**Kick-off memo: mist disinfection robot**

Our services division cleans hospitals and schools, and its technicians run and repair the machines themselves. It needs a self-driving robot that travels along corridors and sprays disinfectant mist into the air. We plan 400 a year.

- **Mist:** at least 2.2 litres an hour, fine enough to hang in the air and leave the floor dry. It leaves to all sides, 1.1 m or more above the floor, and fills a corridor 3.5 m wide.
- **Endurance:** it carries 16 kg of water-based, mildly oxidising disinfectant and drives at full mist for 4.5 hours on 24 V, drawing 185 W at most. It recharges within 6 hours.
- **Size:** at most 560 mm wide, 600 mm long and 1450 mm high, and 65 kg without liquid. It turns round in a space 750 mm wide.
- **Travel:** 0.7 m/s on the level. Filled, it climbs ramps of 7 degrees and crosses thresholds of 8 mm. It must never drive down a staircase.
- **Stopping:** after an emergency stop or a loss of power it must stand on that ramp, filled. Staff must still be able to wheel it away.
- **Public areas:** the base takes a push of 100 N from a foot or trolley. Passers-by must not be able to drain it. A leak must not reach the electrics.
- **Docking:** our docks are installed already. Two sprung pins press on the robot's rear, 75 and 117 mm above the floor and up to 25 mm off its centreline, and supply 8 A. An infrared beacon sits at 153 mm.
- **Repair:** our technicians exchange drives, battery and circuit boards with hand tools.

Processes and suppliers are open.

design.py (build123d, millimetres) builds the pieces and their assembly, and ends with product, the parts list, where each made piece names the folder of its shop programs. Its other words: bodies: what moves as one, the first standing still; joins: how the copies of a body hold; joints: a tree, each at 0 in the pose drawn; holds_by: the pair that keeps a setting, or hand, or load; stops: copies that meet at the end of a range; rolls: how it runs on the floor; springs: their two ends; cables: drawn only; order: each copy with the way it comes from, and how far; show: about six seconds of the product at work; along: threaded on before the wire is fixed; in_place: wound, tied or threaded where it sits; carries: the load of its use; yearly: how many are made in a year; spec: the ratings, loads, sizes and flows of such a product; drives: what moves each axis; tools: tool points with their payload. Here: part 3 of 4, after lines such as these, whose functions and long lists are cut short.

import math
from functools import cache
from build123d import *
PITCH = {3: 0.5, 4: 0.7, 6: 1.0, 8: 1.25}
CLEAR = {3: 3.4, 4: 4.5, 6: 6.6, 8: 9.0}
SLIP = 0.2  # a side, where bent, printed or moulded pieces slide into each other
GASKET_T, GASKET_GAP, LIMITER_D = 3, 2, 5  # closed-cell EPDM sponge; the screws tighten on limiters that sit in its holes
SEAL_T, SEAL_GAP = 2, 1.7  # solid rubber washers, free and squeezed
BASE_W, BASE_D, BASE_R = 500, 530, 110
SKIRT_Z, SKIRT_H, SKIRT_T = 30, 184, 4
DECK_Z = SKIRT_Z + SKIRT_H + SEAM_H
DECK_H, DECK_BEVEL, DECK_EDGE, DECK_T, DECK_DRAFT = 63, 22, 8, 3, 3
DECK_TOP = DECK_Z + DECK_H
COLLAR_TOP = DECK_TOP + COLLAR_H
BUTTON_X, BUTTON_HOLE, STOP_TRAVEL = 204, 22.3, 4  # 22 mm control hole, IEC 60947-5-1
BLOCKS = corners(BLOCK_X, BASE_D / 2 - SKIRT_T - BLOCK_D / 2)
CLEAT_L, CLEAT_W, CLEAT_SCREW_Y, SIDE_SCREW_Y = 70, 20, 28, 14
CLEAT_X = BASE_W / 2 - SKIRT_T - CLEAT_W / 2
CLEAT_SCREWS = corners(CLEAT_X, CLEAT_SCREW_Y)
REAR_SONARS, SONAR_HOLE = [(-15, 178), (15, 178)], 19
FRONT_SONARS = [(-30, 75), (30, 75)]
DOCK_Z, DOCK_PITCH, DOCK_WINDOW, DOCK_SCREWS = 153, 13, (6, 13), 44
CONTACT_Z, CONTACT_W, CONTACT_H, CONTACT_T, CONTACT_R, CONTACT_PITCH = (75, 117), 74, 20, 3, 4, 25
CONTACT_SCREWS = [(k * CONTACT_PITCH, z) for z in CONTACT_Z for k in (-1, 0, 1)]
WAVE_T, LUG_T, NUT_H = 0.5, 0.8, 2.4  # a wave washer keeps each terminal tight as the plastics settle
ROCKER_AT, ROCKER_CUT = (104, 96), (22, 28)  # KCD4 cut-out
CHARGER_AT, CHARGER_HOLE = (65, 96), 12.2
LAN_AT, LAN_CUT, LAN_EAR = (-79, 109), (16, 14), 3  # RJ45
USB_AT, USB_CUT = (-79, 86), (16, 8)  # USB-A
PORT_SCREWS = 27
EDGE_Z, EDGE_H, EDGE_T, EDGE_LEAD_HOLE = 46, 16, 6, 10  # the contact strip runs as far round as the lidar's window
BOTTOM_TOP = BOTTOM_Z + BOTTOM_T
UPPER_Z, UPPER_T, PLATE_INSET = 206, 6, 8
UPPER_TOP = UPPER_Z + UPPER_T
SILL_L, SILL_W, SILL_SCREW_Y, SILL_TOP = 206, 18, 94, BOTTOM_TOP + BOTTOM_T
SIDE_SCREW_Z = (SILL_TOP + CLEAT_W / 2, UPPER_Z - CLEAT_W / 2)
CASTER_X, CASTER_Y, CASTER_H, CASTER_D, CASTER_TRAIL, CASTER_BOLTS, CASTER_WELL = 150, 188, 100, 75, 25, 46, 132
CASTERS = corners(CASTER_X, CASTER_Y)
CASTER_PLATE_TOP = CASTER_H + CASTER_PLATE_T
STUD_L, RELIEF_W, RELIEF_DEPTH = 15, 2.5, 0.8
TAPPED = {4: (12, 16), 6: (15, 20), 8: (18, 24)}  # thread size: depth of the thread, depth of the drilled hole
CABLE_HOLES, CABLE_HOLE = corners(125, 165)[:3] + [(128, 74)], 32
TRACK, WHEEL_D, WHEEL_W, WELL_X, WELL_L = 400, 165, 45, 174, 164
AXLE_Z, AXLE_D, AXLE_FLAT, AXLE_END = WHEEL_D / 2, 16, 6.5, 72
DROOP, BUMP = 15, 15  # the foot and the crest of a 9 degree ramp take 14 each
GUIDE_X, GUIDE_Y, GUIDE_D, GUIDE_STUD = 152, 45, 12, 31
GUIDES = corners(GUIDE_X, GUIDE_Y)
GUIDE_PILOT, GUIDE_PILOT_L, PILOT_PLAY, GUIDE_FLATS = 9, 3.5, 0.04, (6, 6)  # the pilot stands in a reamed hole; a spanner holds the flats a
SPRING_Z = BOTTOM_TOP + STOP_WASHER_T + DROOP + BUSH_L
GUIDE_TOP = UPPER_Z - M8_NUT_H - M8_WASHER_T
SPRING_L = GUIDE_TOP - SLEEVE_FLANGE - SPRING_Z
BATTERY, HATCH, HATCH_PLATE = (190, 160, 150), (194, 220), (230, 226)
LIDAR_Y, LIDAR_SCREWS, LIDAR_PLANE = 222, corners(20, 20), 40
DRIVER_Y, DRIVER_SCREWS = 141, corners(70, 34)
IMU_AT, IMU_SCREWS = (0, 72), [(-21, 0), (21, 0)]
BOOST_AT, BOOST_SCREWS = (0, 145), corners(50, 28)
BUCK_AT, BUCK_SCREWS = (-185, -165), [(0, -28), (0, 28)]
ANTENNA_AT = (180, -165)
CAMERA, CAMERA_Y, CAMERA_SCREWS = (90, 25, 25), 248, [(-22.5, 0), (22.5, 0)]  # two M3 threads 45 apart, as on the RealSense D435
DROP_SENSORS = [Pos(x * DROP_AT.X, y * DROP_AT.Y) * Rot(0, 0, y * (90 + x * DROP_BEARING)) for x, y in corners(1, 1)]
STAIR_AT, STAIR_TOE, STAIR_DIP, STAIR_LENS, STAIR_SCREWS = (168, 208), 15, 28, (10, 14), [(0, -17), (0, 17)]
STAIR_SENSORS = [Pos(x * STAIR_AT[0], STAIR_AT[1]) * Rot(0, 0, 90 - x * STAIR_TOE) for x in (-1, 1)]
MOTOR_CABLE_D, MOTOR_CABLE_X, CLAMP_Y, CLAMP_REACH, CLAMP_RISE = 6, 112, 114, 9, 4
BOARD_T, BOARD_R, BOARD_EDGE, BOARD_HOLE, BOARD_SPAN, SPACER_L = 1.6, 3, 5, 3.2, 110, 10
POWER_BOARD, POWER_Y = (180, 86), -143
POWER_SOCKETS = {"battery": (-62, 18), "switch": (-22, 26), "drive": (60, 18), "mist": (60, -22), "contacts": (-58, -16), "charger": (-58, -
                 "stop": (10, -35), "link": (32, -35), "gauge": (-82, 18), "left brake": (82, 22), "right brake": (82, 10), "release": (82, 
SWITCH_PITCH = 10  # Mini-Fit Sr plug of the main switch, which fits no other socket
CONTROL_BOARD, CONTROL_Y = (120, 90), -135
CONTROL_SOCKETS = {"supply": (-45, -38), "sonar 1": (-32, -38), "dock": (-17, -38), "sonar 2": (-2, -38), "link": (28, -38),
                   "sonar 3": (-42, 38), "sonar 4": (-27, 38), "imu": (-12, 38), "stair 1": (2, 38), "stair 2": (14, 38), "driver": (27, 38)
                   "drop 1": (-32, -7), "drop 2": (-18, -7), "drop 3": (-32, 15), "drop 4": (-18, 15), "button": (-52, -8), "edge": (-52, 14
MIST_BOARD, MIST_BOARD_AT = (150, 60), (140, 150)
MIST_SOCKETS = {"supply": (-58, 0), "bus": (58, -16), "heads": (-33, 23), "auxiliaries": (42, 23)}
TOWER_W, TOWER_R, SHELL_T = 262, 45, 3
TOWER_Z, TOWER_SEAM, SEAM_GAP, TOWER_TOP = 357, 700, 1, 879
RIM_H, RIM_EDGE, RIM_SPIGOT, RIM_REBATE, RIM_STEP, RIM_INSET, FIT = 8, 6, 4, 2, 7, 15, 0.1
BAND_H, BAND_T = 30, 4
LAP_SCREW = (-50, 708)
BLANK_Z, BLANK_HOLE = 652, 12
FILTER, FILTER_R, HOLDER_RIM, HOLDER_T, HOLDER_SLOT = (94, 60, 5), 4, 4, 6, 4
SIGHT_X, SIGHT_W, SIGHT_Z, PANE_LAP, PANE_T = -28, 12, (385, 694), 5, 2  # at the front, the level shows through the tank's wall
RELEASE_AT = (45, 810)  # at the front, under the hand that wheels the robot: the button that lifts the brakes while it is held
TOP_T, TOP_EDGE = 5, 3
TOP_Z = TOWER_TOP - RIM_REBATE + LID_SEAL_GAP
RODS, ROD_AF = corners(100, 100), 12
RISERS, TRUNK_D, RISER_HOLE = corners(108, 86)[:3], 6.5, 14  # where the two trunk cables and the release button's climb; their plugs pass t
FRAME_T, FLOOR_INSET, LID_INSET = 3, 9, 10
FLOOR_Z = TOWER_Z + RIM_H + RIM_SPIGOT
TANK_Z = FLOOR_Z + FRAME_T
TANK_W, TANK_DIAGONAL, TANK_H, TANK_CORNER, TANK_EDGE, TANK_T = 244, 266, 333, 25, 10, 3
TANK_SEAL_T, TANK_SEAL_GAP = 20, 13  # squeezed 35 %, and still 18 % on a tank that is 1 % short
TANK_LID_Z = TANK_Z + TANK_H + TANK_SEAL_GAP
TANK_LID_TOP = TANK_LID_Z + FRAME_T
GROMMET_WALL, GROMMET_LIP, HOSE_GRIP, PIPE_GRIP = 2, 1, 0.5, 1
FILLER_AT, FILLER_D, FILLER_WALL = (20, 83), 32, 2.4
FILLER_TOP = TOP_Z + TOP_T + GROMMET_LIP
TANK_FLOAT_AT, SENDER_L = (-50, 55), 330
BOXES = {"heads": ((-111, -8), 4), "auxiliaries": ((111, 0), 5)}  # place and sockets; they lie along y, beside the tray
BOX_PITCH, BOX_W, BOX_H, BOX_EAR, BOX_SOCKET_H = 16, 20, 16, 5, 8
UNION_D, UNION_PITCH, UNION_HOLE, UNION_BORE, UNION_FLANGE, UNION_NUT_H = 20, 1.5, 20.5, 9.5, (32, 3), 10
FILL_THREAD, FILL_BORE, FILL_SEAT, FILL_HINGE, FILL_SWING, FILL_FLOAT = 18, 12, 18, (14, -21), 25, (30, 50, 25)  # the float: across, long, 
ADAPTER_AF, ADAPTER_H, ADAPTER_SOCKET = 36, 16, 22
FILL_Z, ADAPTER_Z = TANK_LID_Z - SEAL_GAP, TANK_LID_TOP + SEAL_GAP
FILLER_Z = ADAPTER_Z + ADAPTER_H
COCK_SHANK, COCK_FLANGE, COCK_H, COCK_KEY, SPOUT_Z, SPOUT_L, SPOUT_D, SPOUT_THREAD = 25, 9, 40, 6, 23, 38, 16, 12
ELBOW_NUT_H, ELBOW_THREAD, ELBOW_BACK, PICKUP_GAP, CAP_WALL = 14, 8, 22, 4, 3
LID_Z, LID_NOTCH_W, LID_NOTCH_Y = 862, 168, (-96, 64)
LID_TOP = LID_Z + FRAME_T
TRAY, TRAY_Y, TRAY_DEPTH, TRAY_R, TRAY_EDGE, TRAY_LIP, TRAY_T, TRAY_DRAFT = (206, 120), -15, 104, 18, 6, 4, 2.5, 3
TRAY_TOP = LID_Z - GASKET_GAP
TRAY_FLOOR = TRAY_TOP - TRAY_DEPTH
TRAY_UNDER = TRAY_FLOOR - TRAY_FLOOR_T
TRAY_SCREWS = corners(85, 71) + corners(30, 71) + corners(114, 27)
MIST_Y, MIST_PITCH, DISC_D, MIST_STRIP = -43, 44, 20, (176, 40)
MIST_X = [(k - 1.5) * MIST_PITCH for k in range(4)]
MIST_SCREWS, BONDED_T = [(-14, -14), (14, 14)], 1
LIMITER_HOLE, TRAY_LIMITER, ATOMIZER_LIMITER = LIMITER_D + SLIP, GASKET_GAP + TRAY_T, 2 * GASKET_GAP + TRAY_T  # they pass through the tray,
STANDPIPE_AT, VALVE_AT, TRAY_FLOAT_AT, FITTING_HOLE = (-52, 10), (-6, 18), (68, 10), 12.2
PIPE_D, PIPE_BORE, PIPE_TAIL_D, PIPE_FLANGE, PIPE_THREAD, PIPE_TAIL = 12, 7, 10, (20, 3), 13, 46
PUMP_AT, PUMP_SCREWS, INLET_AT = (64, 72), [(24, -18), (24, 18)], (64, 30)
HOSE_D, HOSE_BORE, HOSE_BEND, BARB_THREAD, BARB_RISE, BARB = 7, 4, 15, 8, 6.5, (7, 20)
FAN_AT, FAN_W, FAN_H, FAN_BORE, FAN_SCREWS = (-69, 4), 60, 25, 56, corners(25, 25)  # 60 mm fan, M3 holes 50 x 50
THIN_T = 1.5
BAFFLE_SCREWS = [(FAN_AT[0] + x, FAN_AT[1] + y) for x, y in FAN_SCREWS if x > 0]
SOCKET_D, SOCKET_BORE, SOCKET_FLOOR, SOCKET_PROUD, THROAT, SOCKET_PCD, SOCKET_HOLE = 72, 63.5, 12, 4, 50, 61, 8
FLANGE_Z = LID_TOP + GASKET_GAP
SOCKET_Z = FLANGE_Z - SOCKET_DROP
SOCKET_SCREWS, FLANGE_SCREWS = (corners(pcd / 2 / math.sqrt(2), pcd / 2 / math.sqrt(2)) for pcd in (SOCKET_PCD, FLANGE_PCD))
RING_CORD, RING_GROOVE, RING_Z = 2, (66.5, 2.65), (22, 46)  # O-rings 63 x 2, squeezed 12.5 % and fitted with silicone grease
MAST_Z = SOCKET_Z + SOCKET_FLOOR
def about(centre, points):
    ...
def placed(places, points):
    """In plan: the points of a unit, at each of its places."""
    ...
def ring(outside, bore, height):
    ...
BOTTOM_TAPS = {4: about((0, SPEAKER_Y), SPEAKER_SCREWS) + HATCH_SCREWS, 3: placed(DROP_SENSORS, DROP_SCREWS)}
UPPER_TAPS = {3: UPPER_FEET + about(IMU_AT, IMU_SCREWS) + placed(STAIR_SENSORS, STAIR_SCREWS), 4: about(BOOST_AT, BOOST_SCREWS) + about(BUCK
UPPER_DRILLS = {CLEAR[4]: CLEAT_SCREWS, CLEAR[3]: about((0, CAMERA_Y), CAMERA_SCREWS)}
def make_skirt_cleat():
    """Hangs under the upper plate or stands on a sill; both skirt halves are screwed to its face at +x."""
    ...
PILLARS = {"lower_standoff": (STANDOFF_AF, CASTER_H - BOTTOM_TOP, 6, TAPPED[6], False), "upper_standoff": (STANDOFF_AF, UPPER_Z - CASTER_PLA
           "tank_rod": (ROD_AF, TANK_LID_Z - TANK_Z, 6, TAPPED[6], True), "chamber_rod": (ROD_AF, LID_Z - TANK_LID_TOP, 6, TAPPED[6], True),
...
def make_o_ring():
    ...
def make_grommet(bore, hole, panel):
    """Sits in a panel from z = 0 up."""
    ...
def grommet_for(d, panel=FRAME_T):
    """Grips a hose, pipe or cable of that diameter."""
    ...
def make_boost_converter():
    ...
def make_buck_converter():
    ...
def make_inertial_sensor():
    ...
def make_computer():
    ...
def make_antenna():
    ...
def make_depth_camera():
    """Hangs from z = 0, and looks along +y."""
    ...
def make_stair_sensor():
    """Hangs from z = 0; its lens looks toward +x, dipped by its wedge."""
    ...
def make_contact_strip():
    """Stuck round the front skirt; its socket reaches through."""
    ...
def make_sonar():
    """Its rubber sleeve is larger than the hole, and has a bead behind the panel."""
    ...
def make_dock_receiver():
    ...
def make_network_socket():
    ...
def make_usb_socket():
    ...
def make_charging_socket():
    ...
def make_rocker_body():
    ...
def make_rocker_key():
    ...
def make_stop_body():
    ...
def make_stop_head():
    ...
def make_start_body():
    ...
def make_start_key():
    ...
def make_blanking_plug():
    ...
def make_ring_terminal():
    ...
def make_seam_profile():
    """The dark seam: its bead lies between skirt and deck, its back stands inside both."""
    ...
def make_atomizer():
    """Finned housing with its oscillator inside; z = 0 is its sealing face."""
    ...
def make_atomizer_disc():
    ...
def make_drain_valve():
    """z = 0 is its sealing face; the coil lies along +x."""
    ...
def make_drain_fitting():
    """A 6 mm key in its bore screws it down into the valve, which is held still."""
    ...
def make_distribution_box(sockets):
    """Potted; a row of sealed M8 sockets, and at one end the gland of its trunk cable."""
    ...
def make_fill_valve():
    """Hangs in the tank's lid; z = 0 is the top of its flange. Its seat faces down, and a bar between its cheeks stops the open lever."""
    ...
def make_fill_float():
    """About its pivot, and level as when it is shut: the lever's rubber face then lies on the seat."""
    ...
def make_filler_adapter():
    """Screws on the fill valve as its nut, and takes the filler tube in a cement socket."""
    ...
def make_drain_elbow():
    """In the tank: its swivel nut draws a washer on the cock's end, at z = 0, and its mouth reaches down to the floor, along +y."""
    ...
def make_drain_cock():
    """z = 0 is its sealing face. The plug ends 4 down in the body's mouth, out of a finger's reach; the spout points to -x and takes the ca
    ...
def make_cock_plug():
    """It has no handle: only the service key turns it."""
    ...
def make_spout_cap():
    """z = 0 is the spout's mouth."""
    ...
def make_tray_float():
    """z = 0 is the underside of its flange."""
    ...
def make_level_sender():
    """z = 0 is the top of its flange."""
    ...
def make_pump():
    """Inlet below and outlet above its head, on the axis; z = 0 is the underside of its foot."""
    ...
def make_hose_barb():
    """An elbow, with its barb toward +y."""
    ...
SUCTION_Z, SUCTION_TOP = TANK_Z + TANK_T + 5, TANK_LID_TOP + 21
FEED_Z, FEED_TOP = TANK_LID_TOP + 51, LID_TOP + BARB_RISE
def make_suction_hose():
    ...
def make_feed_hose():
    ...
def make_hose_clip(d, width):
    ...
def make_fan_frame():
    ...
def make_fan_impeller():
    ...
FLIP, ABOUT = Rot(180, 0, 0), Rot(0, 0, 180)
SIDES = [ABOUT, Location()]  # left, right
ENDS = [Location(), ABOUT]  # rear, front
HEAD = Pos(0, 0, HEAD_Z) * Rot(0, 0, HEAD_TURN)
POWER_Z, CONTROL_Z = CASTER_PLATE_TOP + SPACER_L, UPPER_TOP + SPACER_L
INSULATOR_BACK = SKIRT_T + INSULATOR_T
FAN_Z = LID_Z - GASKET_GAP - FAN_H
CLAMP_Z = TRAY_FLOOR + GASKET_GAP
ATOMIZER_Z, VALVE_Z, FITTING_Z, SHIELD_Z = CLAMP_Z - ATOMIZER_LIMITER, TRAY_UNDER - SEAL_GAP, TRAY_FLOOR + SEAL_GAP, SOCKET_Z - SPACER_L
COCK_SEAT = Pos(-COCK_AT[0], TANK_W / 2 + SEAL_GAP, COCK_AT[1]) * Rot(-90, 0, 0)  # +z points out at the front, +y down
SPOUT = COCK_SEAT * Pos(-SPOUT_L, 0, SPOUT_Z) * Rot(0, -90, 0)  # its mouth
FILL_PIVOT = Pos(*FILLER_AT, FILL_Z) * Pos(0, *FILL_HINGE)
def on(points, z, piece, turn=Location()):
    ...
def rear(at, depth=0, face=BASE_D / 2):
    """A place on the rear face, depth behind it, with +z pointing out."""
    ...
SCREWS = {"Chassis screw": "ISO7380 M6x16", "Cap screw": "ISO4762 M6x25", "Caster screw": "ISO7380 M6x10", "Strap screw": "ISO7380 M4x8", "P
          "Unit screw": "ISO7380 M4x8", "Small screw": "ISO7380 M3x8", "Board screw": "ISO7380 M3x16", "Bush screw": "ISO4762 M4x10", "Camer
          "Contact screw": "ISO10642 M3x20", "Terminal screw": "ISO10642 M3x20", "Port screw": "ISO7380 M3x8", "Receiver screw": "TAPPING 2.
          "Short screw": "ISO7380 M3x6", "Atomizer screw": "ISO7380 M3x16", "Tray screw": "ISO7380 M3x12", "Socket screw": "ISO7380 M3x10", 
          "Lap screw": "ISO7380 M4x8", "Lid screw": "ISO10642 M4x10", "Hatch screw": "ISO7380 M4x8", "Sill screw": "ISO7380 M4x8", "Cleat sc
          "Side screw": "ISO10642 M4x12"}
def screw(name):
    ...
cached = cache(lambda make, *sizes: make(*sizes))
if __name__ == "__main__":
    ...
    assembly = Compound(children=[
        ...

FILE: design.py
        *on(CLEAT_SCREWS, UPPER_TOP, screw("Cleat screw")),  # Cleat screw
        *[side * Pos(CLEAT_X, 0, SILL_TOP) * FLIP * cached(make_skirt_cleat) for side in SIDES],  # Skirt cleat
        *on(CLEAT_SCREWS, BOTTOM_TOP, screw("Cleat screw"), FLIP),  # Cleat screw
        Pos(0, CAMERA_Y, UPPER_Z) * make_depth_camera(),  # Depth camera-1
        *on(UPPER_DRILLS[CLEAR[3]], UPPER_TOP, screw("Camera screw")),  # Camera screw
        *on(CABLE_HOLES, UPPER_Z, make_grommet(CABLE_HOLE - 4, CABLE_HOLE, UPPER_T)),  # Harness grommet
        *on(RODS, UPPER_TOP, make_tower_post()),  # Tower post
        *on(RODS, UPPER_Z, screw("Post screw"), FLIP),  # Post screw
        Pos(0, 0, CONTROL_Z) * make_computer(),  # Computer-1
        Pos(0, CONTROL_Y, CONTROL_Z) * make_control_board(),  # Control board-1
        Pos(*IMU_AT, UPPER_TOP) * make_inertial_sensor(),  # Inertial sensor-1
        *on(about(IMU_AT, IMU_SCREWS), UPPER_TOP + 3, screw("Small screw")),  # Small screw
        *on(BOTTOM_TAPS[3], BOTTOM_TOP + 3, screw("Small screw")),  # Small screw
        *[Pos(0, 0, UPPER_Z) * place * cached(make_stair_sensor) for place in STAIR_SENSORS],  # Stair sensor
        *on(placed(STAIR_SENSORS, STAIR_SCREWS), UPPER_Z - 3, screw("Small screw"), FLIP),  # Small screw
        Pos(*MIST_BOARD_AT, CONTROL_Z) * make_mist_board(),  # Mist board-1
        Pos(*BOOST_AT, UPPER_TOP) * make_boost_converter(),  # Mist converter-1
        Pos(*BUCK_AT, UPPER_TOP) * make_buck_converter(),  # Logic converter-1
        *on(UPPER_TAPS[4], UPPER_TOP + 3, screw("Unit screw")),  # Unit screw
        Pos(*ANTENNA_AT, UPPER_TOP) * make_antenna(),  # Antenna-1

        make_rear_skirt(),  # Rear skirt-1
        ABOUT * make_front_skirt(),  # Front skirt-1
        *on(BLOCKS, BOTTOM_TOP, make_skirt_block()),  # Skirt block
        *[side * Pos(BASE_W / 2, y, z) * Rot(0, 90, 0) * screw("Side screw") for side in SIDES for y in (-SIDE_SCREW_Y, SIDE_SCREW_Y) for z in SIDE_SCREW_Z],  # Side screw
        ABOUT * Pos(0, 0, EDGE_Z) * make_contact_strip(),  # Contact strip-1
        *[end * rear(at) * cached(make_sonar) for end, sonars in zip(ENDS, (REAR_SONARS, FRONT_SONARS)) for at in sonars],  # Sonar
        *[rear((0, z)) * cached(make_charging_contact) for z in CONTACT_Z],  # Charging contact
        rear((0, 0), INSULATOR_BACK) * make_contact_insulator(),  # Contact insulator-1
        *[rear(at, -CONTACT_T) * screw("Contact screw") for at in CONTACT_SCREWS if at[0]],  # Contact screw
        *[rear((0, z), -CONTACT_T) * screw("Terminal screw") for z in CONTACT_Z],  # Terminal screw
        *[rear((0, z), INSULATOR_BACK) * FLIP * ring(7, 3.2, WAVE_T) for z in CONTACT_Z],  # Terminal washer
        *[rear((0, z), INSULATOR_BACK + WAVE_T) * FLIP * Rot(0, 0, -90) * cached(make_ring_terminal) for z in CONTACT_Z],  # Ring terminal
        *[rear((0, z), INSULATOR_BACK + WAVE_T + LUG_T) * FLIP * make_nut(3, 5.5, NUT_H) for z in CONTACT_Z],  # Terminal nut
        *[rear(at, INSULATOR_BACK) * FLIP * make_lock_nut(3, 5.5, NUT_H, 4) for at in CONTACT_SCREWS if at[0]],  # Contact nut
        rear((0, DOCK_Z)) * make_dock_receiver(),  # Dock receiver-1
        *[rear(at, INSULATOR_BACK + 2.5) * FLIP * screw("Receiver screw") for at in INSULATOR_PILOTS],  # Receiver screw
        rear(LAN_AT) * make_network_socket(),  # Network socket-1
        rear(USB_AT) * make_usb_socket(),  # USB socket-1
        *[rear(at) * screw("Port screw") for at in PORT_SCREW_AT],  # Port screw
        rear(CHARGER_AT) * make_charging_socket(),  # Charging socket-1
        rear(CHARGER_AT, SKIRT_T) * FLIP * make_nut(12, 18, 6),  # Thin nut-1
        rear(ROCKER_AT) * make_rocker_body(),  # Main switch-1
        rear(ROCKER_AT) * make_rocker_key(),  # Main switch rocker-1
        Pos(0, 0, SKIRT_Z + SKIRT_H) * make_seam_profile(),  # Seam profile-1
        Pos(0, 0, DECK_Z) * make_deck(),  # Deck-1
        Pos(BUTTON_X, 0, DECK_TOP) * make_stop_body(),  # Stop button-1
        Pos(BUTTON_X, 0, DECK_TOP) * make_stop_head(),  # Stop button head-1
        Pos(-BUTTON_X, 0, DECK_TOP) * make_start_body(),  # Start button-1
        Pos(-BUTTON_X, 0, DECK_TOP) * make_start_key(),  # Start button key-1

        *on(DECK_HOLES[BUTTON_HOLE], DECK_TOP - DECK_T, make_nut(22, 25, 4), FLIP),  # Button nut

        Pos(0, 0, COLLAR_TOP) * make_foot_strip(),  # Foot strip-1
        Pos(0, 0, TOWER_Z + RIM_H) * FLIP * cached(make_tower_rim),  # Tower rim-1
        make_lower_shell(),  # Lower shell-1
        make_lap_band(),  # Lap band-1
        ABOUT * rear((0, 0), SHELL_T + PANE_T, TOWER_W / 2) * make_sight_pane(),  # Sight pane-1
        *[end * rear(LAP_SCREW, SHELL_T + SLIP, TOWER_W / 2) * cached(make_insert, 4, BAND_T) for end in ENDS],  # Band insert
        rear((0, BLANK_Z), 0, TOWER_W / 2) * make_blanking_plug(),  # Blanking plug-1
        Pos(0, 0, FLOOR_Z) * make_tower_floor(),  # Tower floor-1
        *[grommet for z in (FLOOR_Z, TANK_LID_Z) for grommet in on(RISERS, z, make_grommet(TRUNK_D - HOSE_GRIP, RISER_HOLE, FRAME_T))],  # Riser grommet
        *on(RODS, TANK_Z, make_tank_rod()),  # Tank rod
        Pos(0, 0, TANK_Z) * make_tank(),  # Tank-1
        COCK_SEAT * make_drain_cock(),  # Drain cock-1
        COCK_SEAT * make_cock_plug(),  # Drain cock plug-1
        COCK_SEAT * FLIP * cached(ring, UNION_FLANGE[0], UNION_D, SEAL_T),  # Connector seal-1
        COCK_SEAT * Pos(0, 0, -SEAL_GAP - TANK_T - UNION_NUT_H) * make_nut(UNION_D, 30, UNION_NUT_H),  # Connector nut-1
        COCK_SEAT * Pos(0, 0, -COCK_SHANK) * make_drain_elbow(),  # Drain elbow-1
        COCK_SEAT * Pos(0, 0, -COCK_SHANK - SEAL_GAP) * ring(UNION_D - 1, UNION_BORE + 0.5, SEAL_T),  # Elbow seal-1
        SPOUT * make_spout_cap(),  # Spout cap-1
        SPOUT * Pos(0, 0, SEAL_GAP - SEAL_T) * ring(SPOUT_D, UNION_BORE + 0.5, SEAL_T),  # Spout seal-1
        Pos(0, 0, TANK_LID_Z - TANK_SEAL_T) * make_tank_gasket(),  # Tank gasket-1
        Pos(0, 0, TANK_LID_Z) * make_tank_lid(),  # Tank lid-1
        Pos(*PUMP_AT, TANK_LID_Z) * grommet_for(HOSE_D),  # Small grommet-1
        *on([STANDPIPE_AT, VALVE_AT], TANK_LID_Z, grommet_for(PIPE_TAIL_D)),  # Return grommet
        Pos(*FILLER_AT, FILL_Z) * make_fill_valve(),  # Fill valve-1
        FILL_PIVOT * Rot(FILL_SWING, 0, 0) * make_fill_float(),  # Fill valve float-1
        *[Pos(*FILLER_AT, z) * cached(ring, UNION_FLANGE[0], UNION_D, SEAL_T) for z in (TANK_LID_Z - SEAL_T, TANK_LID_TOP)],  # Connector seal
        Pos(*FILLER_AT, ADAPTER_Z) * make_filler_adapter(),  # Filler adapter-1
        Pos(*TANK_FLOAT_AT, TANK_LID_Z - SEAL_GAP) * make_level_sender(),  # Level sender-1
        Pos(*TANK_FLOAT_AT, TANK_LID_Z - SEAL_T) * cached(make_seal_washer),  # Seal washer-1
        Pos(*TANK_FLOAT_AT, TANK_LID_TOP) * make_nut(12, 18, 6),  # Thin nut-2
        Pos(*PUMP_AT, TANK_LID_TOP) * make_pump(),  # Pump-1
        *on(TANK_LID_TAPS[3], TANK_LID_TOP + 3, screw("Short screw")),  # Short screw
        Pos(*PUMP_AT, SUCTION_Z) * make_suction_hose(),  # Suction hose-1
        Pos(*PUMP_AT, 0) * make_feed_hose(),  # Feed hose-1
        *[Pos(*PUMP_AT, z) * make_hose_clip(HOSE_D, 5) for z in (SUCTION_TOP - 7, FEED_Z + 2)],  # Hose clip
        Pos(INLET_AT[0], INLET_AT[1] + BARB[0] + 2, FEED_TOP) * Rot(-90, 0, 0) * make_hose_clip(HOSE_D, 5),  # Hose clip-3
        Pos(0, 0, TANK_LID_TOP) * BOX_PLACES["heads"] * make_distribution_box(BOXES["heads"][1]),  # Atomizer distributor-1
        Pos(0, 0, TANK_LID_TOP) * BOX_PLACES["auxiliaries"] * make_distribution_box(BOXES["auxiliaries"][1]),  # Auxiliary distributor-1
        Pos(0, 0, TANK_LID_TOP) * make_air_duct(),  # Air duct-1
        *on(RODS, TANK_LID_TOP, make_chamber_rod()),  # Chamber rod
        Pos(0, TRAY_Y, TRAY_TOP) * make_mist_tray(),  # Mist tray-1
        Pos(0, MIST_Y, CLAMP_Z) * make_atomizer_clamp(),  # Atomizer clamp-1
        *[Pos(0, MIST_Y, z) * cached(make_atomizer_gasket) for z in (TRAY_UNDER - GASKET_T, TRAY_FLOOR)],  # Atomizer gasket
        *on(about((0, MIST_Y), STRIP_SCREWS), ATOMIZER_Z, ring(LIMITER_D, 3.2, ATOMIZER_LIMITER)),  # Atomizer limiter
        *on(about((0, MIST_Y), STRIP_SCREWS), CLAMP_Z + FRAME_T, ring(7.5, 3, BONDED_T)),  # Bonded washer
        *on([(x, MIST_Y) for x in MIST_X], ATOMIZER_Z, make_atomizer()),  # Atomizer
        *on([(x, MIST_Y) for x in MIST_X], ATOMIZER_Z, make_atomizer_disc()),  # Atomizer disc
        *on(about((0, MIST_Y), STRIP_SCREWS), CLAMP_Z + FRAME_T + BONDED_T, screw("Atomizer screw")),  # Atomizer screw
        Pos(*STANDPIPE_AT, FITTING_Z) * make_standpipe(),  # Standpipe-1
        Pos(*TRAY_FLOAT_AT, FITTING_Z) * make_tray_float(),  # Tray float switch-1
        *on([STANDPIPE_AT, TRAY_FLOAT_AT], TRAY_FLOOR, cached(make_seal_washer)),  # Seal washer
        *on([STANDPIPE_AT, TRAY_FLOAT_AT], TRAY_UNDER, make_nut(12, 18, 6), FLIP),  # Thin nut
        Pos(*VALVE_AT, VALVE_Z) * make_drain_valve(),  # Drain valve-1
        Pos(*VALVE_AT, TRAY_UNDER - SEAL_T) * cached(make_seal_washer),  # Seal washer-4
        Pos(*VALVE_AT, TRAY_FLOOR) * make_drain_fitting(),  # Drain fitting-1
        Pos(0, TRAY_Y, TRAY_TOP - TRAY_T - FRAME_T) * make_tray_ring(),  # Tray ring-1
        Pos(0, TRAY_Y, LID_Z - GASKET_T) * make_tray_gasket(),  # Tray gasket-1
        *on(about((0, TRAY_Y), TRAY_SCREWS), LID_Z - TRAY_LIMITER, ring(LIMITER_D, 3.2, TRAY_LIMITER)),  # Tray limiter
        *on(FLANGE_SCREWS, LID_TOP, cached(ring, LIMITER_D, 3.2, GASKET_GAP)),  # Limiter
        *on(about(FAN_AT, FAN_SCREWS), LID_Z - GASKET_GAP, cached(ring, LIMITER_D, 3.2, GASKET_GAP)),  # Limiter
        Pos(0, 0, LID_Z) * make_chamber_lid(),  # Chamber lid-1
        *on(about((0, TRAY_Y), TRAY_SCREWS), LID_TOP, screw("Tray screw")),  # Tray screw
        Pos(0, 0, FAN_Z) * make_air_baffle(),  # Air baffle-1
        Pos(0, 0, SHIELD_Z) * make_droplet_shield(),  # Droplet shield-1
        *on(SOCKET_SCREWS, SHIELD_Z, cached(ring, 6, 3.2, SPACER_L)),  # Spacer
        *on(SOCKET_SCREWS, SHIELD_Z - THIN_T, screw("Shield screw"), FLIP),  # Shield screw
        *on(FLANGE_SCREWS, LID_Z, screw("Socket screw"), FLIP),  # Socket screw
        Pos(0, 0, FLANGE_Z - GASKET_T) * make_socket_gasket(),  # Socket gasket-1
        Pos(0, 0, SOCKET_Z) * make_mast_socket(),  # Mast socket-1
        *on(SOCKET_SCREWS, SOCKET_Z, cached(make_insert, 3, 6), FLIP),  # Socket insert
        *on(FLANGE_SCREWS, FLANGE_Z, cached(make_insert, 3, 6), FLIP),  # Socket insert
        *[Pos(0, 0, SOCKET_Z + z) * cached(make_o_ring) for z in RING_Z],  # Mast O-ring
        Pos(*FAN_AT, LID_Z - GASKET_T) * make_fan_gasket(),  # Fan gasket-1
        Pos(*FAN_AT, FAN_Z + FAN_H) * FLIP * make_fan_frame(),  # Fan frame-1
        Pos(*FAN_AT, FAN_Z + FAN_H) * FLIP * make_fan_impeller(),  # Fan impeller-1
        *[Pos(*at, FAN_Z - THIN_T * (at in BAFFLE_SCREWS)) * FLIP * screw("Fan screw") for at in LID_TAPS[3]],  # Fan screw
        Pos(*INLET_AT, LID_TOP) * make_hose_barb(),  # Hose barb-1
        Pos(*INLET_AT, LID_Z) * FLIP * make_nut(6, 10, 3),  # Barb nut-1
        *on(RODS, LID_TOP, make_top_rod()),  # Top rod
        Pos(*FILLER_AT, FILLER_Z) * make_filler_tube(),  # Filler tube-1
        make_upper_shell(),  # Upper shell-1
        Pos(0, 0, TOWER_TOP - RIM_H) * cached(make_tower_rim),  # Tower rim-2
        ABOUT * rear(RELEASE_AT, 0, TOWER_W / 2) * make_start_body(),  # Release button-1
        ABOUT * rear(RELEASE_AT, 0, TOWER_W / 2) * make_start_key(),  # Release button key-1
        ABOUT * rear(RELEASE_AT, SHELL_T, TOWER_W / 2) * FLIP * make_nut(22, 25, 4),  # Button nut-3
        rear(FILTER_AT, SHELL_T + HOLDER_T, TOWER_W / 2) * make_filter_holder(),  # Filter holder-1
        rear(FILTER_AT, SHELL_T + FILTER[2], TOWER_W / 2) * make_air_filter(),  # Air filter-1
        *[end * rear(LAP_SCREW, 0, TOWER_W / 2) * screw("Lap screw") for end in ENDS],  # Lap screw
        Pos(0, 0, TOWER_TOP - RIM_REBATE) * make_lid_gasket(),  # Lid gasket-1
        Pos(0, 0, TOP_Z) * make_top_lid(),  # Top lid-1
        Pos(0, 0, TOP_Z) * grommet_for(SOCKET_D, TOP_T),  # Socket grommet-1
        *on(RODS, TOP_Z + TOP_T, screw("Lid screw")),  # Lid screw
        Pos(*FILLER_AT, TOP_Z) * grommet_for(FILLER_D, TOP_T),  # Lid grommet-1
        Pos(*FILLER_AT, FILLER_TOP) * make_filler_plug(),  # Filler plug-1
        Pos(0, 0, MAST_Z) * make_mast(),  # Mast-1
        HEAD * make_spray_head(),  # Spray head-1
        *[HEAD * seat * cached(make_nozzle) for seat in NOZZLE_SEATS],  # Nozzle
    ])


# ================================================================ the product
def named(piece, *numbers):
    return [f"{piece}-{n}" for n in numbers or (1,)]


def span(piece, first, last):
    return named(piece, *range(first, last + 1))


def made(name, material, finish, **more):
    return {name: {"folder": name.lower().replace(" ", "_"), "material": material, "finish": finish, **more}}


def bought(name, what, finish, material, grams, threads=(), **more):
    return {name: {"bought": what, "finish": finish, "material": material, "grams": grams, **({"threads": list(threads)} if threads else {}), **more}}


def thread(male, d, z0, z1, at=(0, 0), pitch=None):
    return {"male": male, "d": d, "pitch": pitch or PITCH[d], "from": [*at, z0], "to": [*at, z1]}


def pillar_threads(name):
    _, length, top, depths, stud = PILLARS[name]
    return [thread(False, top, length, length - depths[0]), thread(True, 6, -RELIEF_W, -STUD_L) if stud else thread(False, 6, 0, TAPPED[6][0])]


def put(copies, way=(0, 0, 1), travel=40):
    return {"put": [copies] if isinstance(copies, str) else copies, "from": list(way), "travel": travel}


def group(name, *steps):
    return {"group": name, "steps": list(steps)}


def run(corner_points, d):
    """Points and directions along a run of straights, with bends of 3.5 diameters."""
    line = [Vector(*p) for p in corner_points]
    ways = [(b - a).normalized() for a, b in zip(line, line[1:])]
    points = [(line[0], ways[0])]
    for corner, before, after in zip(line[1:], ways, ways[1:]):
        back = 3.5 * d * math.tan(math.radians(before.get_angle(after)) / 2)
        points += [(corner - before * back, before), (corner + after * back, after)]
    points.append((line[-1], ways[-1]))
    return [["frame", list(p), list(way)] for p, way in points]


def lead(d, colour, *corner_points):
    return {"d": d, "finish": f"{colour} plastic", "through": run(corner_points, d)}


def pair(d, *corner_points):
    """A red and a black wire side by side."""
    return [lead(d, colour, *[(x + side * d * 0.55, y + side * d * 0.55, z) for x, y, z in corner_points]) for side, colour in ((-1, "red"), (1, "black"))]


def plug(sockets, at, z):
    """For a board or box: the two points by which a cable comes down from a height onto one of its sockets."""
    return lambda name, height: [(*about(at, [sockets[name]])[0], level) for level in (height, z)]


def box_plug(name):
    """Place 0 is the gland of the trunk cable."""
    at, sockets = BOXES[name]
    return plug([(0, (k - sockets / 2) * BOX_PITCH) for k in range(sockets + 1)], at, TANK_LID_TOP + BOX_H + BOX_SOCKET_H)


def through(hole, slot, below, above):
    """Up through a harness grommet, at one of ten places round its bore, or with None in its middle."""
    x, y, _ = Vector(*CABLE_HOLES[hole]) + (Vector() if slot is None else Vector(9.5, 0).rotate(Axis.Z, 36 * slot))
    return [(x, y, below), (x, y, above)]


def motor_cable(carrier, side):
    """Leaves the hollow axle, stands in a loop that follows the suspension, and is clamped before the driver."""
    x, z = side * 105, CASTER_PLATE_TOP + SPACER_L + CLAMP_RISE
    moving = run([(side * (TRACK / 2 - AXLE_END), 0, AXLE_Z), (x, 0, AXLE_Z), (x, 0, 135)], MOTOR_CABLE_D)
    fixed = run([(side * MOTOR_CABLE_X, y, level) for y, level in ((52, 150), (52, z), (DRIVER_Y, z))] + [(side * 73, DRIVER_Y, z)], MOTOR_CABLE_D)
    return {"d": MOTOR_CABLE_D, "finish": "black rubber", "through": [[carrier, *p[1:]] for p in moving] + fixed}


def motor_parts(k):
    return [*named("Hub motor stator", k), *named("Hub motor brake", k), *span("Hub motor bearing", 2 * k - 1, 2 * k)]


def wheel_parts(k):
    return [*named("Hub motor rotor", k), *named("Hub motor brake disc", k), *named("Tyre", k)]


def bush_screws(k):
    return span("Bush screw", 4 * k - 3, 4 * k) + span("Bush screw", 4 * k + 5, 4 * k + 8)


def drive_unit(k, side):
    """The bearings are screwed down last, when the posts have lined them up."""
    return [group(f"{side} drive", put(named("Wheel carrier", k)), put(named("Guide bush", k, k + 2), travel=70), put(motor_parts(k) + wheel_parts(k), (2 * k - 3, 0, 0), 60),
                  put(named("Axle cap", k)), put(span("Cap screw", 4 * k - 3, 4 * k))), put(f"@{side} drive", travel=230), put(bush_screws(k), travel=130)]


def sill_steps(k):
    return [group(f"sill {k}", put(named("Wheel sill", k)), put(named("Skirt cleat", k + 2)), put(named("Cleat screw", k + 4, k + 6), BELOW, 15)), put(f"@sill {k}", travel=140)]


def caster_steps(*numbers):
    return [step for k in numbers for step in (put([f"Caster top-{k}", f"Caster fork-{k}", f"Caster wheel-{k}"], BELOW), put(span("Caster screw", 4 * k - 3, 4 * k), BELOW, 15))]


BELOW, REAR, FRONT = (0, 0, -1), (0, -1, 0), (0, 1, 0)
WHITE, BLACK, RUBBER, STEEL, BRIGHT, DARK = "#f1ede7 plastic", "black plastic", "black rubber", "stainless steel", "aluminium", "dark grey paint"
HUB = "brushless hub servo motor 6.5 inch 24 V 150 W, 5 N m rated, 10 N m peak, spring-applied brake 7 N m 24 V with economiser (14 W to lift, 3.5 W to hold), Hall sensors, encoder 1024 lines"
CASTER = "swivel plate caster 75 mm, polyurethane wheel, 60 kg"
FAN = "fan 60 x 60 x 25 with brushless motor, 12 V 4 W, IP68"
ATOMIZER_UNIT = "ultrasonic atomizer module 36 V 28 W, 1.7 MHz, 650 ml/h, with heat sink and thermal cut-out at 70 C"
STOP = "emergency stop button 22 mm, latching, 3 NC, 24 V 3 A"
RELEASE = "push button 22 mm, momentary, 2 NO, 24 V 3 A, IP65"
START = "lit push button 22 mm, 5 V"
ROCKER = "rocker switch KCD4, 2 pole, 30 A"
COCK = "angle plug cock M20, quarter turn, for a 6 mm service key, with a spout M16"
FILL_VALVE = "float valve M20, top entry, seat 12, with an EPDM face"
CASTER_NAMES = ["rear left", "rear right", "front left", "front right"]
power, control, mist = (plug(sockets, at, z + BOARD_T) for sockets, at, z in
                        ((POWER_SOCKETS, (0, POWER_Y), POWER_Z), (CONTROL_SOCKETS, (0, CONTROL_Y), CONTROL_Z), (MIST_SOCKETS, MIST_BOARD_AT, CONTROL_Z)))
heads, auxiliaries = box_plug("heads"), box_plug("auxiliaries")
REAR_LEFT, REAR_RIGHT, FRONT_LEFT, FRONT_RIGHT = range(4)
DRIVER_TOP, STOP_END = CASTER_PLATE_TOP + 31, DECK_TOP - 42
PANEL_Y = -BASE_D / 2
DROP_TOPS = [(x, y, BOTTOM_TOP + 14) for x, y in placed(DROP_SENSORS, [(0, 0)])]
STAIR_BACKS = [[(x, y, UPPER_Z - 10) for x, y in placed([place], [(-12, 0), (-28, 0)])] for place in STAIR_SENSORS]

product = {
    "name": "Mist disinfection robot",
    "yearly": 400,
    "pieces": {
        **made("Bottom plate", "mild steel S235", DARK), **made("Rear caster plate", "mild steel S235", DARK), **made("Front caster plate", "mild steel S235", DARK),
        **made("Upper plate", "aluminium 5052-H32", BRIGHT), **made("Battery tray", "mild steel S235", DARK), **made("Wheel sill", "mild steel S235", "zinc steel"),
        **made("Skirt cleat", "aluminium 6061-T6", BRIGHT),
        **made("Lower standoff", "aluminium 6061-T6", BRIGHT, threads=pillar_threads("lower_standoff")),
        **made("Upper standoff", "aluminium 6061-T6", BRIGHT, threads=pillar_threads("upper_standoff")),
        **made("Guide post", "hardened shaft steel", "steel", threads=[thread(False, 6, -GUIDE_PILOT_L, TAPPED[6][0] - GUIDE_PILOT_L), thread(True, 8, GUIDE_TOP - BOTTOM_TOP + RELIEF_W, GUIDE_TOP - BOTTOM_TOP + GUIDE_STUD)]),
        **made("Stop washer", "rubber NR", RUBBER), **made("Wheel carrier", "aluminium 6061-T6", BRIGHT),
        **made("Axle cap", "mild steel S235", "zinc steel"), **made("Wheel spring", "spring steel", "blackened steel"),
        **made("Spring sleeve", "acetal (POM)", "white plastic"), **made("Battery pad", "foam", RUBBER), **made("Battery strap", "mild steel S235", "zinc steel"),
        **made("Lidar bracket", "mild steel S235", "zinc steel"),
        **made("Power board", "FR4", "green plastic"), **made("Control board", "FR4", "green plastic"), **made("Mist board", "FR4", "green plastic"),
        **made("Tower post", "aluminium 6061-T6", BRIGHT, threads=[thread(False, 6, FLOOR_Z - UPPER_TOP, FLOOR_Z - UPPER_TOP - TAPPED[6][0]), thread(False, 8, 0, TAPPED[8][0])]),
        **made("Rear skirt", "ABS", WHITE), **made("Front skirt", "ABS", WHITE), **made("Skirt block", "ABS", WHITE), **made("Deck", "ABS", WHITE),
        **made("Charging contact", "brass C260", "nickel"), **made("Contact insulator", "acetal (POM)", BLACK), **made("Foot strip", "rubber EPDM", RUBBER),
        **made("Tower rim", "ABS", WHITE), **made("Lower shell", "ABS", WHITE), **made("Upper shell", "ABS", WHITE, inside=BLACK), **made("Lap band", "ABS", "grey plastic"),
        **made("Air filter", "foam", RUBBER), **made("Filter holder", "ABS", BLACK), **made("Top lid", "PP", "#1b2120 plastic"), **made("Tower floor", "stainless steel 304", STEEL),
        **made("Tank rod", "stainless steel 303", STEEL, threads=pillar_threads("tank_rod")),
        **made("Chamber rod", "stainless steel 303", STEEL, threads=pillar_threads("chamber_rod")),
        **made("Top rod", "stainless steel 303", STEEL, threads=pillar_threads("top_rod")),
        **made("Tank", "HDPE", "#dfe6e8 plastic"), **made("Tank gasket", "foam", RUBBER), **made("Tank lid", "stainless steel 316", STEEL),
        **made("Mist tray", "PP", "#dfe6e8 plastic"), **made("Tray ring", "stainless steel 316", STEEL), **made("Chamber lid", "stainless steel 316", STEEL),
        **made("Atomizer clamp", "stainless steel 316", STEEL), **made("Air baffle", "stainless steel 316", STEEL), **made("Droplet shield", "stainless steel 316", STEEL),
        **made("Tray gasket", "foam", RUBBER), **made("Atomizer gasket", "foam", RUBBER), **made("Fan gasket", "foam", RUBBER),
        **made("Socket gasket", "foam", RUBBER), **made("Standpipe", "PP", "grey plastic"), **made("Mast socket", "PP", BLACK),
        **made("Filler tube", "PVC", "grey plastic"), **made("Filler plug", "silicone", RUBBER),
        **made("Air duct", "ABS", BLACK), **made("Sight pane", "acrylic", "clear"), **made("Lid gasket", "foam", RUBBER),
        **made("Mast", "PVC", WHITE), **made("Spray head", "ABS", WHITE), **made("Nozzle", "ABS", WHITE),

        **{name: {"bought": size} for name, size in SCREWS.items()},
        **{name: {"bought": SCREWS[name], "finish": "blackened steel", "material": "stainless steel 316"} for name in ("Contact screw", "Port screw", "Lap screw", "Lid screw")},
        **{name: {"bought": SCREWS[name], "finish": STEEL, "material": "stainless steel 316"} for name in ("Short screw", "Atomizer screw", "Tray screw", "Socket screw", "Shield screw", "Fan screw", "Board screw", "Side screw")},
        **bought("Guide washer", "thick washer DIN 7349, 6.4 x 17 x 3", "zinc steel", "steel C45", 4.6),
        "Connector nut": {"bought": "ISO4035 M20x1.5", "finish": "grey plastic", "material": "PP"},
        "Sleeve washer": {"bought": "ISO7089 M8"}, "Sleeve nut": {"bought": "ISO4032 M8"}, "Post nut": {"bought": "ISO7040 M8"}, "Contact nut": {"bought": "ISO10511 M3"},
        "Terminal screw": {"bought": SCREWS["Terminal screw"], "finish": "nickel", "material": "brass C360"}, "Terminal nut": {"bought": "ISO4032 M3", "finish": "nickel", "material": "brass C360"},
        "Terminal washer": {"bought": "DIN137 M3"}, "Barb nut": {"bought": "ISO4035 M6", "finish": STEEL, "material": "stainless steel 316"},
        "Thin nut": {"bought": "ISO4035 M12x1", "finish": STEEL, "material": "stainless steel 316"},
        "Band insert": {"bought": "INSERT M4x4"}, "Socket insert": {"bought": "INSERT M3x6"},
        "Mast O-ring": {"bought": "ORING 63x2", "material": "rubber EPDM"},
        **bought("Spacer", "spacer 6 x 3.2 x 10", "white plastic", "PP", 0.2), **bought("Limiter", "spacer 5 x 3.2 x 2", STEEL, "stainless steel 316", 0.2),
        **bought("Tray limiter", "spacer 5 x 3.2 x 4.5", STEEL, "stainless steel 316", 0.4), **bought("Atomizer limiter", "spacer 5 x 3.2 x 6.5", STEEL, "stainless steel 316", 0.6),
        **bought("Bonded washer", "bonded sealing washer M3, with its FKM lip", STEEL, "stainless steel 316", 0.2),
        **bought("Riser grommet", "split grommet 6 x 14 x 3", RUBBER, "rubber EPDM", 1), **bought("Socket grommet", "grommet 71 x 76 x 5", RUBBER, "rubber EPDM", 6),
        **bought("Guide bush", "flanged linear ball bearing LMK12LUU, sealed", "steel", "bearing steel 100Cr6", 100),
        **bought("Cable clamp", "P-clip for a 6 mm cable", BLACK, "PA6", 0.5), **bought("Lid grommet", "grommet 31 x 36 x 5", RUBBER, "rubber EPDM", 3),
        **bought("Seal washer", "sealing washer 12 x 20 x 2", RUBBER, "rubber EPDM", 0.5),
        **bought("Harness grommet", "grommet 28 x 32 x 6", RUBBER, "rubber EPDM", 4), **bought("Small grommet", "grommet 6.5 x 11 x 3", RUBBER, "rubber EPDM", 0.6),
        **bought("Return grommet", "grommet 9 x 14 x 3", RUBBER, "rubber EPDM", 0.8),
        **bought("Seam profile", "T-section sealing profile, 1.85 m, joined", RUBBER, "rubber EPDM", 140),
        **bought("Hub motor stator", HUB, "steel", "steel C45", 1500), **bought("Hub motor bearing", HUB, "steel", "bearing steel 100Cr6", 39),
        **bought("Hub motor rotor", HUB, DARK, "aluminium A380", 1350), **bought("Tyre", HUB, RUBBER, "rubber", 420),
        **bought("Hub motor brake", HUB, "zinc steel", "steel C45", 450), **bought("Hub motor brake disc", HUB, "steel", "steel C45", 70),
        **bought("Caster top", CASTER, "zinc steel", "steel DC01", 150), **bought("Caster fork", CASTER, "zinc steel", "steel DC01", 170), **bought("Caster wheel", CASTER, "dark grey plastic", "TPU", 130),
        **bought("Battery", "LiFePO4 battery pack 24 V 40 Ah (8 prismatic cells) with protection board, thermistor and RS485 charge gauge", "#2468c8 plastic", "PVC", 8000),
        **bought("Motor driver", "two-channel hub servo driver 24 V, 2 x 15 A, RS485, stop input", "black paint", "aluminium 6063-T6", 450),
        **bought("Mist converter", "potted DC converter 24 V to 36 V, 5 A", BRIGHT, "aluminium A380", 420), **bought("Logic converter", "DC converter 24 V to 5 V, 6 A", BRIGHT, "aluminium A380", 80),
        **bought("Computer", "single-board computer Jetson Nano, 5 V 10 W, with heat sink and radio card", "dark grey plastic", "FR4", 145),
        **bought("Inertial sensor", "nine-axis inertial sensor, 5 V, I2C", BLACK, "ABS", 22), **bought("Antenna", "self-adhesive WLAN puck antenna", BLACK, "ABS", 30),
        **bought("Speaker", "USB speaker module 5 V 3 W", BLACK, "steel DC01", 90),
        **bought("Lidar", "2D lidar 5 V 2 W, 25 m", BLACK, "PC", 150, [thread(False, 3, 0, 8, at) for at in LIDAR_SCREWS]),
        **bought("Depth camera", "USB stereo depth camera 5 V 3.5 W, 87 x 58 degrees", "dark grey paint", "aluminium 6063-T6", 75, [thread(False, 3, 0, -6, at) for at in CAMERA_SCREWS]),
        **bought("Drop sensor", "infrared distance sensor 5 V, 20 to 150 mm, 60 Hz, with a 45 degree lens", BLACK, "ABS", 6),
        **bought("Stair sensor", "time-of-flight distance sensor 5 V 0.35 W, 0.1 to 4 m, 100 Hz, analogue output, on its wedge", BLACK, "ABS", 14),
        **bought("Contact strip", "self-adhesive safety edge 16 x 6, 515 long, switches at 10 N, with 8k2 end resistor", RUBBER, "rubber EPDM", 55),
        **bought("Sonar", "ultrasonic range sensor 22 mm in its rubber sleeve, 5 V", BLACK, "TPE", 9), **bought("Dock receiver", "twin infrared docking receiver, 5 V", BLACK, "PC", 10),
        **bought("Network socket", "panel socket RJ45 with lead", BLACK, "PVC", 15, [thread(False, 3, -SKIRT_T, -SKIRT_T - 6, (side * PORT_SCREWS / 2, LAN_EAR)) for side in (-1, 1)]),
        **bought("USB socket", "panel socket USB-A with lead", BLACK, "PVC", 12, [thread(False, 3, -SKIRT_T, -SKIRT_T - 6, (side * PORT_SCREWS / 2, 0)) for side in (-1, 1)]),
        **bought("Charging socket", "DC panel socket 5.5 x 2.5, M12, 10 A", BLACK, "PA6", 7, [thread(True, 12, 0, -13, pitch=1)]),
        **bought("Ring terminal", "ring terminal M3, 1.5 mm2", "tin", "copper", 0.6),
        **bought("Main switch", ROCKER, BLACK, "PA6", 11), **bought("Main switch rocker", ROCKER, "#c81e28 plastic", "PC", 3),
        **bought("Stop button", STOP, "#e8b414 plastic", "PA6", 28, [thread(True, 22, 0, -16, pitch=1)]), **bought("Stop button head", STOP, "#c8281e plastic", "PA6", 12),
        **bought("Start button", START, STEEL, "stainless steel 304", 26, [thread(True, 22, 0, -16, pitch=1)]), **bought("Start button key", START, "#6a5ae0 plastic", "PC", 2),
        **bought("Release button", RELEASE, STEEL, "stainless steel 304", 28, [thread(True, 22, 0, -16, pitch=1)]), **bought("Release button key", RELEASE, "#e8b414 plastic", "PC", 2),
        **bought("Button nut", "panel nut M22 x 1", "nickel", "brass C360", 5, [thread(False, 22, 0, 4, pitch=1)]),
        **bought("Blanking plug", "dome plug for a 12 mm hole", "#e4dfd8 plastic", "LDPE", 0.4),
        **bought("Atomizer", ATOMIZER_UNIT, "black paint", "aluminium A380", 115, [thread(False, 3, 0, -8, at) for at in MIST_SCREWS]),

        **bought("Atomizer disc", ATOMIZER_UNIT, "white plastic", "silicone", 5),
        **bought("Drain valve", "solenoid valve 12 V 2 W, normally open, M12", BLACK, "PP", 55, [thread(False, 12, 0, -9, pitch=1)]),
        **bought("Drain fitting", "flanged drain fitting M12", "grey plastic", "PP", 1.2, [thread(True, 12, 0, -10, pitch=1)]),
        **bought("Tray float switch", "reed float switch, 28 mm, M12", "white plastic", "PP", 9, [thread(True, 12, 0, -PIPE_THREAD, pitch=1)]),
        **bought("Level sender", "reed-chain level sender with float, 330 mm, M12, 0 to 10 kilohm", "white plastic", "PP", 35, [thread(True, 12, 0, 12, pitch=1)]),
        **bought("Pump", "diaphragm pump 12 V 4 W, 0.3 l/min", "dark grey plastic", "PP", 110),
        **bought("Suction hose", "hose 4 x 7", RUBBER, "rubber FKM", 16, tube=HOSE_D), **bought("Feed hose", "hose 4 x 7", RUBBER, "rubber FKM", 8, tube=HOSE_D),
        **bought("Hose clip", "spring hose clip 7 mm", STEEL, "stainless spring steel 301", 0.7),
        **bought("Hose barb", "elbow hose barb M6 x 4", STEEL, "stainless steel 316", 9, [thread(True, 6, 0, -BARB_THREAD)]),
        **bought("Atomizer distributor", "potted distribution box IP67, 4 sockets M8, 48 V 2 A each, with trunk cable", BLACK, "PBT-GF30", 60),
        **bought("Auxiliary distributor", "potted distribution box IP67, 5 sockets M8, 48 V 2 A each, with trunk cable", BLACK, "PBT-GF30", 70),
        **bought("Fill valve", FILL_VALVE, "white plastic", "PP", 12, [thread(True, UNION_D, 0, FILL_THREAD, pitch=UNION_PITCH)]), **bought("Fill valve float", FILL_VALVE, "white plastic", "PP", 10),
        **bought("Filler adapter", "PVC adapter M20 with a cement socket for pipe 32", "grey plastic", "PVC", 28, [thread(False, UNION_D, 0, ADAPTER_H, pitch=UNION_PITCH)]),
        **bought("Connector seal", "sealing washer 20 x 32 x 2", RUBBER, "rubber EPDM", 1.2),
        **bought("Drain cock", COCK, "white plastic", "PP", 24, [thread(True, UNION_D, 0, -COCK_SHANK, pitch=UNION_PITCH),
                 {"male": True, "d": SPOUT_D, "pitch": UNION_PITCH, "from": [-SPOUT_L, 0, SPOUT_Z], "to": [SPOUT_THREAD - SPOUT_L, 0, SPOUT_Z]}]), **bought("Drain cock plug", COCK, "grey plastic", "PP", 4),
        **bought("Drain elbow", "pick-up elbow with a swivel nut M20", "grey plastic", "PP", 8, [thread(False, UNION_D, ELBOW_THREAD, 0, pitch=UNION_PITCH)]),
        **bought("Spout cap", "screw cap M16 x 1.5", "grey plastic", "PP", 3, [thread(False, SPOUT_D, 2 - SPOUT_THREAD, 0, pitch=UNION_PITCH)]),
        **bought("Elbow seal", "sealing washer 10 x 19 x 2", RUBBER, "rubber EPDM", 0.5), **bought("Spout seal", "sealing washer 10 x 16 x 2", RUBBER, "rubber EPDM", 0.3),
        **bought("Fan frame", FAN, BLACK, "PBT-GF30", 55), **bought("Fan impeller", FAN, BLACK, "PBT-GF30", 22),
    },
    "bodies": {
        "frame": ["Bottom plate-1"],
        **{f"{side} carrier": [*named("Wheel carrier", k), *named("Guide bush", k, k + 2), *bush_screws(k), *named("Axle cap", k), *span("Cap screw", 4 * k - 3, 4 * k), *motor_parts(k)]
           for k, side in ((1, "left"), (2, "right"))},
        **{f"{side} wheel": wheel_parts(k) for k, side in ((1, "left"), (2, "right"))},
        **{f"{name} fork": [f"Caster fork-{k}"] for k, name in enumerate(CASTER_NAMES, 1)},
        **{f"{name} roller": [f"Caster wheel-{k}"] for k, name in enumerate(CASTER_NAMES, 1)},
        "impeller": ["Fan impeller-1"], "stop head": ["Stop button head-1"], "cock plug": ["Drain cock plug-1"], "fill float": ["Fill valve float-1"],
    },
    "joins": [
        *[[f"Stop washer-{k}", f"Guide post-{k}", "press"] for k in range(1, 5)],
        *[[f"Battery pad-{k}", f"Battery strap-{k}", "glue"] for k in (1, 2)],
        ["Antenna-1", "Upper plate-1", "glue"],
        ["Seam profile-1", "Deck-1", "glue"], ["Tank gasket-1", "Tank lid-1", "glue"], ["Lid gasket-1", "Tower rim-2", "glue"], ["Contact strip-1", "Front skirt-1", "glue"],
        # Silicone
        ["Tower floor-1", "Tower rim-1", "glue"],
        # Solvent cement
        ["Spray head-1", "Mast-1", "glue"], *[[nozzle, "Spray head-1", "glue"] for nozzle in span("Nozzle", 1, 4)], ["Filler tube-1", "Filler adapter-1", "glue"],
        *[[f"Skirt block-{k}", "Rear skirt-1" if k < 3 else "Front skirt-1", "glue"] for k in range(1, 5)], ["Filter holder-1", "Upper shell-1", "glue"], ["Sight pane-1", "Lower shell-1", "glue"],
        ["Tower rim-1", "Lower shell-1", "glue"], ["Lap band-1", "Lower shell-1", "glue"], ["Tower rim-2", "Upper shell-1", "glue"],
        # The inserts are knurled and melted in hot
        *[[insert, "Lap band-1", "press"] for insert in span("Band insert", 1, 2)], *[[insert, "Mast socket-1", "press"] for insert in span("Socket insert", 1, 8)],
        # Barbs behind the panel
        ["Main switch-1", "Rear skirt-1", "snap"], ["Blanking plug-1", "Lower shell-1", "snap"],
        # Push fits in rubber, which a hand can pull apart
        *[[f"Sonar-{k}", "Rear skirt-1" if k < 3 else "Front skirt-1", "press"] for k in range(1, 5)],
        ["Suction hose-1", "Pump-1", "press"], ["Feed hose-1", "Pump-1", "press"], ["Feed hose-1", "Hose barb-1", "press"],
        ["Hose clip-1", "Suction hose-1", "clamp"], ["Hose clip-2", "Feed hose-1", "clamp"], ["Hose clip-3", "Feed hose-1", "clamp"],
        ["Filler tube-1", "Lid grommet-1", "press"], ["Filler plug-1", "Filler tube-1", "press"],
        *[["Mast-1", o_ring, "press"] for o_ring in span("Mast O-ring", 1, 2)],
    ],
    "joints": [
        *[{"name": f"{side} suspension", "type": "slide", "on": "frame", "moves": f"{side} carrier", "at": [x * GUIDE_X, 0, AXLE_Z], "axis": [0, 0, 1], "range": [-DROOP, BUMP]}
          for x, side in ((-1, "left"), (1, "right"))],
        *[{"name": f"{side} wheel", "type": "hinge", "on": f"{side} carrier", "moves": f"{side} wheel", "at": [x * TRACK / 2, 0, AXLE_Z], "axis": [-1, 0, 0]}
          for x, side in ((-1, "left"), (1, "right"))],
        *[{"name": f"{name} swivel", "type": "hinge", "on": "frame", "moves": f"{name} fork", "at": [x, y, CASTER_H - 10], "axis": [0, 0, 1]} for name, (x, y) in zip(CASTER_NAMES, CASTERS)],
        *[{"name": f"{name} caster", "type": "hinge", "on": f"{name} fork", "moves": f"{name} roller", "at": [x, y - CASTER_TRAIL, CASTER_D / 2], "axis": [-1, 0, 0]}
          for name, (x, y) in zip(CASTER_NAMES, CASTERS)],
        {"name": "fan", "type": "hinge", "on": "frame", "moves": "impeller", "at": [*FAN_AT, FAN_Z + FAN_H / 2], "axis": [0, 0, 1]},
        {"name": "stop button", "type": "slide", "on": "frame", "moves": "stop head", "at": [BUTTON_X, 0, DECK_TOP], "axis": [0, 0, -1], "range": [0, STOP_TRAVEL],
         "holds_by": ["Stop button-1", "Stop button head-1"]},
        {"name": "drain cock", "type": "hinge", "on": "frame", "moves": "cock plug", "at": list((COCK_SEAT * Pos(0, 0, SPOUT_Z)).position), "axis": [0, -1, 0], "range": [0, 90],
         "holds_by": ["Drain cock-1", "Drain cock plug-1"]},
        {"name": "fill valve", "type": "hinge", "on": "frame", "moves": "fill float", "at": list(FILL_PIVOT.position), "axis": [-1, 0, 0], "range": [0, FILL_SWING], "holds_by": "load"},
    ],
    "stops": [stop for k, side in ((1, "left"), (2, "right")) for stop in (
        {"joint": f"{side} suspension", "at": -DROOP, "between": [f"Guide bush-{k}", f"Stop washer-{k}"]},
        {"joint": f"{side} suspension", "at": BUMP, "between": [f"Guide bush-{k}", f"Spring sleeve-{k}"]})],
    "springs": [{"copy": f"Wheel spring-{k}", "from": ["left carrier" if x < 0 else "right carrier", [x, y, SPRING_Z]], "to": ["frame", [x, y, SPRING_Z + SPRING_L]]}
                for k, (x, y) in enumerate(GUIDES, 1)],
    # The driver's ramps are set to 1.5 m/s a second. The robot goes 0.8 m/s only forward, on the level, while both stair sensors see the floor; else 0.3 m/s.
    #   From 0.8 m/s it stands after 0.30 m, 0.1 s of delay included, and the stair sensors warn 0.40 m before a caster is at the edge, at any angle.
    #   From 0.3 m/s it stands after 45 mm, 0.05 s included, and the drop sensors warn 65 mm before, forward and in reverse.
    # Without current the brakes hold 7 N m each, 170 N against the 97 of 8 degrees. Filled, with 0.04 s to fall in, they stop it in 0.17 m from 0.8 m/s, and in 0.08 m from 0.3 m/s down that ramp.
    "drives": [*[{"joint": f"{side} wheel", "by": [f"Hub motor stator-{k}", f"Hub motor rotor-{k}"], "rated": 5, "peak": 10, "speed": 560, "brake": True} for k, side in ((1, "left"), (2, "right"))],
               {"joint": "fan", "by": ["Fan frame-1", "Fan impeller-1"], "rated": 0.003, "peak": 0.005, "speed": 36000}],
    "rolls": {"along": [0, 1, 0], "wheels": [["left wheel", "Tyre-1"], ["right wheel", "Tyre-2"], *[[f"{name} caster", f"Caster wheel-{k}"] for k, name in enumerate(CASTER_NAMES, 1)]]},
    "tools": [{"on": "Tank-1", "at": [0, 0, TANK_Z + TANK_H / 2], "payload_kg": 16}],
    "carries": [{"on": ["Tank-1"], "newtons": 160}],
    # Rails
    #   24 V battery, 40 Ah, 30 A: battery > fuse F1 > main switch > power board. Charged at 8 A from the contacts or the socket, through F4 and a diode.
    #   24 V stop, 1.5 A: fuse F3 > first contact of the stop button > the coils of K1 and K2; second contact > both brakes (2 x 0.58 A to lift). Each also needs its transistor, which the control board drives.
    #     The brakes share no flywheel diode with the relays, and have a clamp at each end, so they fall in quickly whichever end opens.
    #   24 V release, 2 A: F5, before the main switch > release button > both brakes > its second contact > ground. While it is held the robot can be wheeled, with the stop pressed, switched off or
    #     with a dead controller. Work ends at 15 % charge, which leaves hours for this; with the battery dead, any 24 V at the charging socket does it.
    #   24 V safe, 30 A relay K1, closed once K2 has charged the rail through 10 ohm: motor driver (2 x 6 A, peak 2 x 12 A) and, by F2, the mist converter.
    #     The control board measures this rail, and frees no brake if it stays up while K1 should be open.
    #   5 V, 6 A, logic converter behind F3: computer, control board, all sensors, speaker. Stays on when the stop is pressed.
    #   36 V, 5 A, mist converter: mist board, four atomizers (3.1 A), each behind its own fuse. 12 V, 1 A, made and fused on the mist board: fan, pump, valve, and by a regulator its controller.
    #   Driving at full mist, converters' losses included: mist unit 133 W, computer and sensors 21, drives 22, brakes 7, relays 2; 185 W in all. 85 % of 25.6 V x 40 Ah lasts 4.7 hours.
    # Drivers and inputs
    #   Hub motors with their Hall sensors, encoders and brakes: one cable each through the hollow axle to the motor driver's terminals; from there each brake's pair goes on to the power board.
    #   Stop button: two contacts to the power board, the third to the motor driver's stop input. Release button: power board. Driver, mist board and the battery's gauge: RS485 from the control board.
    #   Sonars, stair and drop sensors, contact strip, docking receiver, inertial sensor, start button: control board, which by the link also measures battery, contacts and charging socket.
    #   Lidar (serial port), depth camera, speaker, antenna, service sockets, control board: computer.
    #   Atomizers, fan, pump, valve, tray float and level sender: sealed plugs to the two distributors, whose trunk cables go down to the mist board in the dry base.
    # The RS485 leads, the start button and the contact strip have JST PH plugs, which don't mate with the XH sockets that carry a supply.
    # The skirts' leads also unplug at their fittings, and let a skirt half stand 100 off; those of deck and tower let them be held 140 up, and the release button's lets the upper shell be lifted off
    "cables": [
        *pair(4, (-62, -BATTERY[1] / 2 + 2, 160), *power("battery", 160)),
        lead(3, "green", (-82, -BATTERY[1] / 2 + 2, 160), *power("gauge", 160)),
        *[lead(4, "red", (ROCKER_AT[0] - 5, PANEL_Y + 25, z), (ROCKER_AT[0] - 5, y, z), (ROCKER_AT[0] - 5, y, 180), (x, y, 180), *[(x, *p[1:]) for p in power("switch", 180)])
          for x, y, z in ((POWER_SOCKETS["switch"][0] - SWITCH_PITCH / 2, -224, ROCKER_AT[1] + 6), (POWER_SOCKETS["switch"][0] + SWITCH_PITCH / 2, -218, ROCKER_AT[1] - 6))],
        *pair(4, *power("drive", 193)[::-1], (60, 110, 193), (60, 110, DRIVER_TOP)),
        motor_cable("left carrier", -1), motor_cable("right carrier", 1),
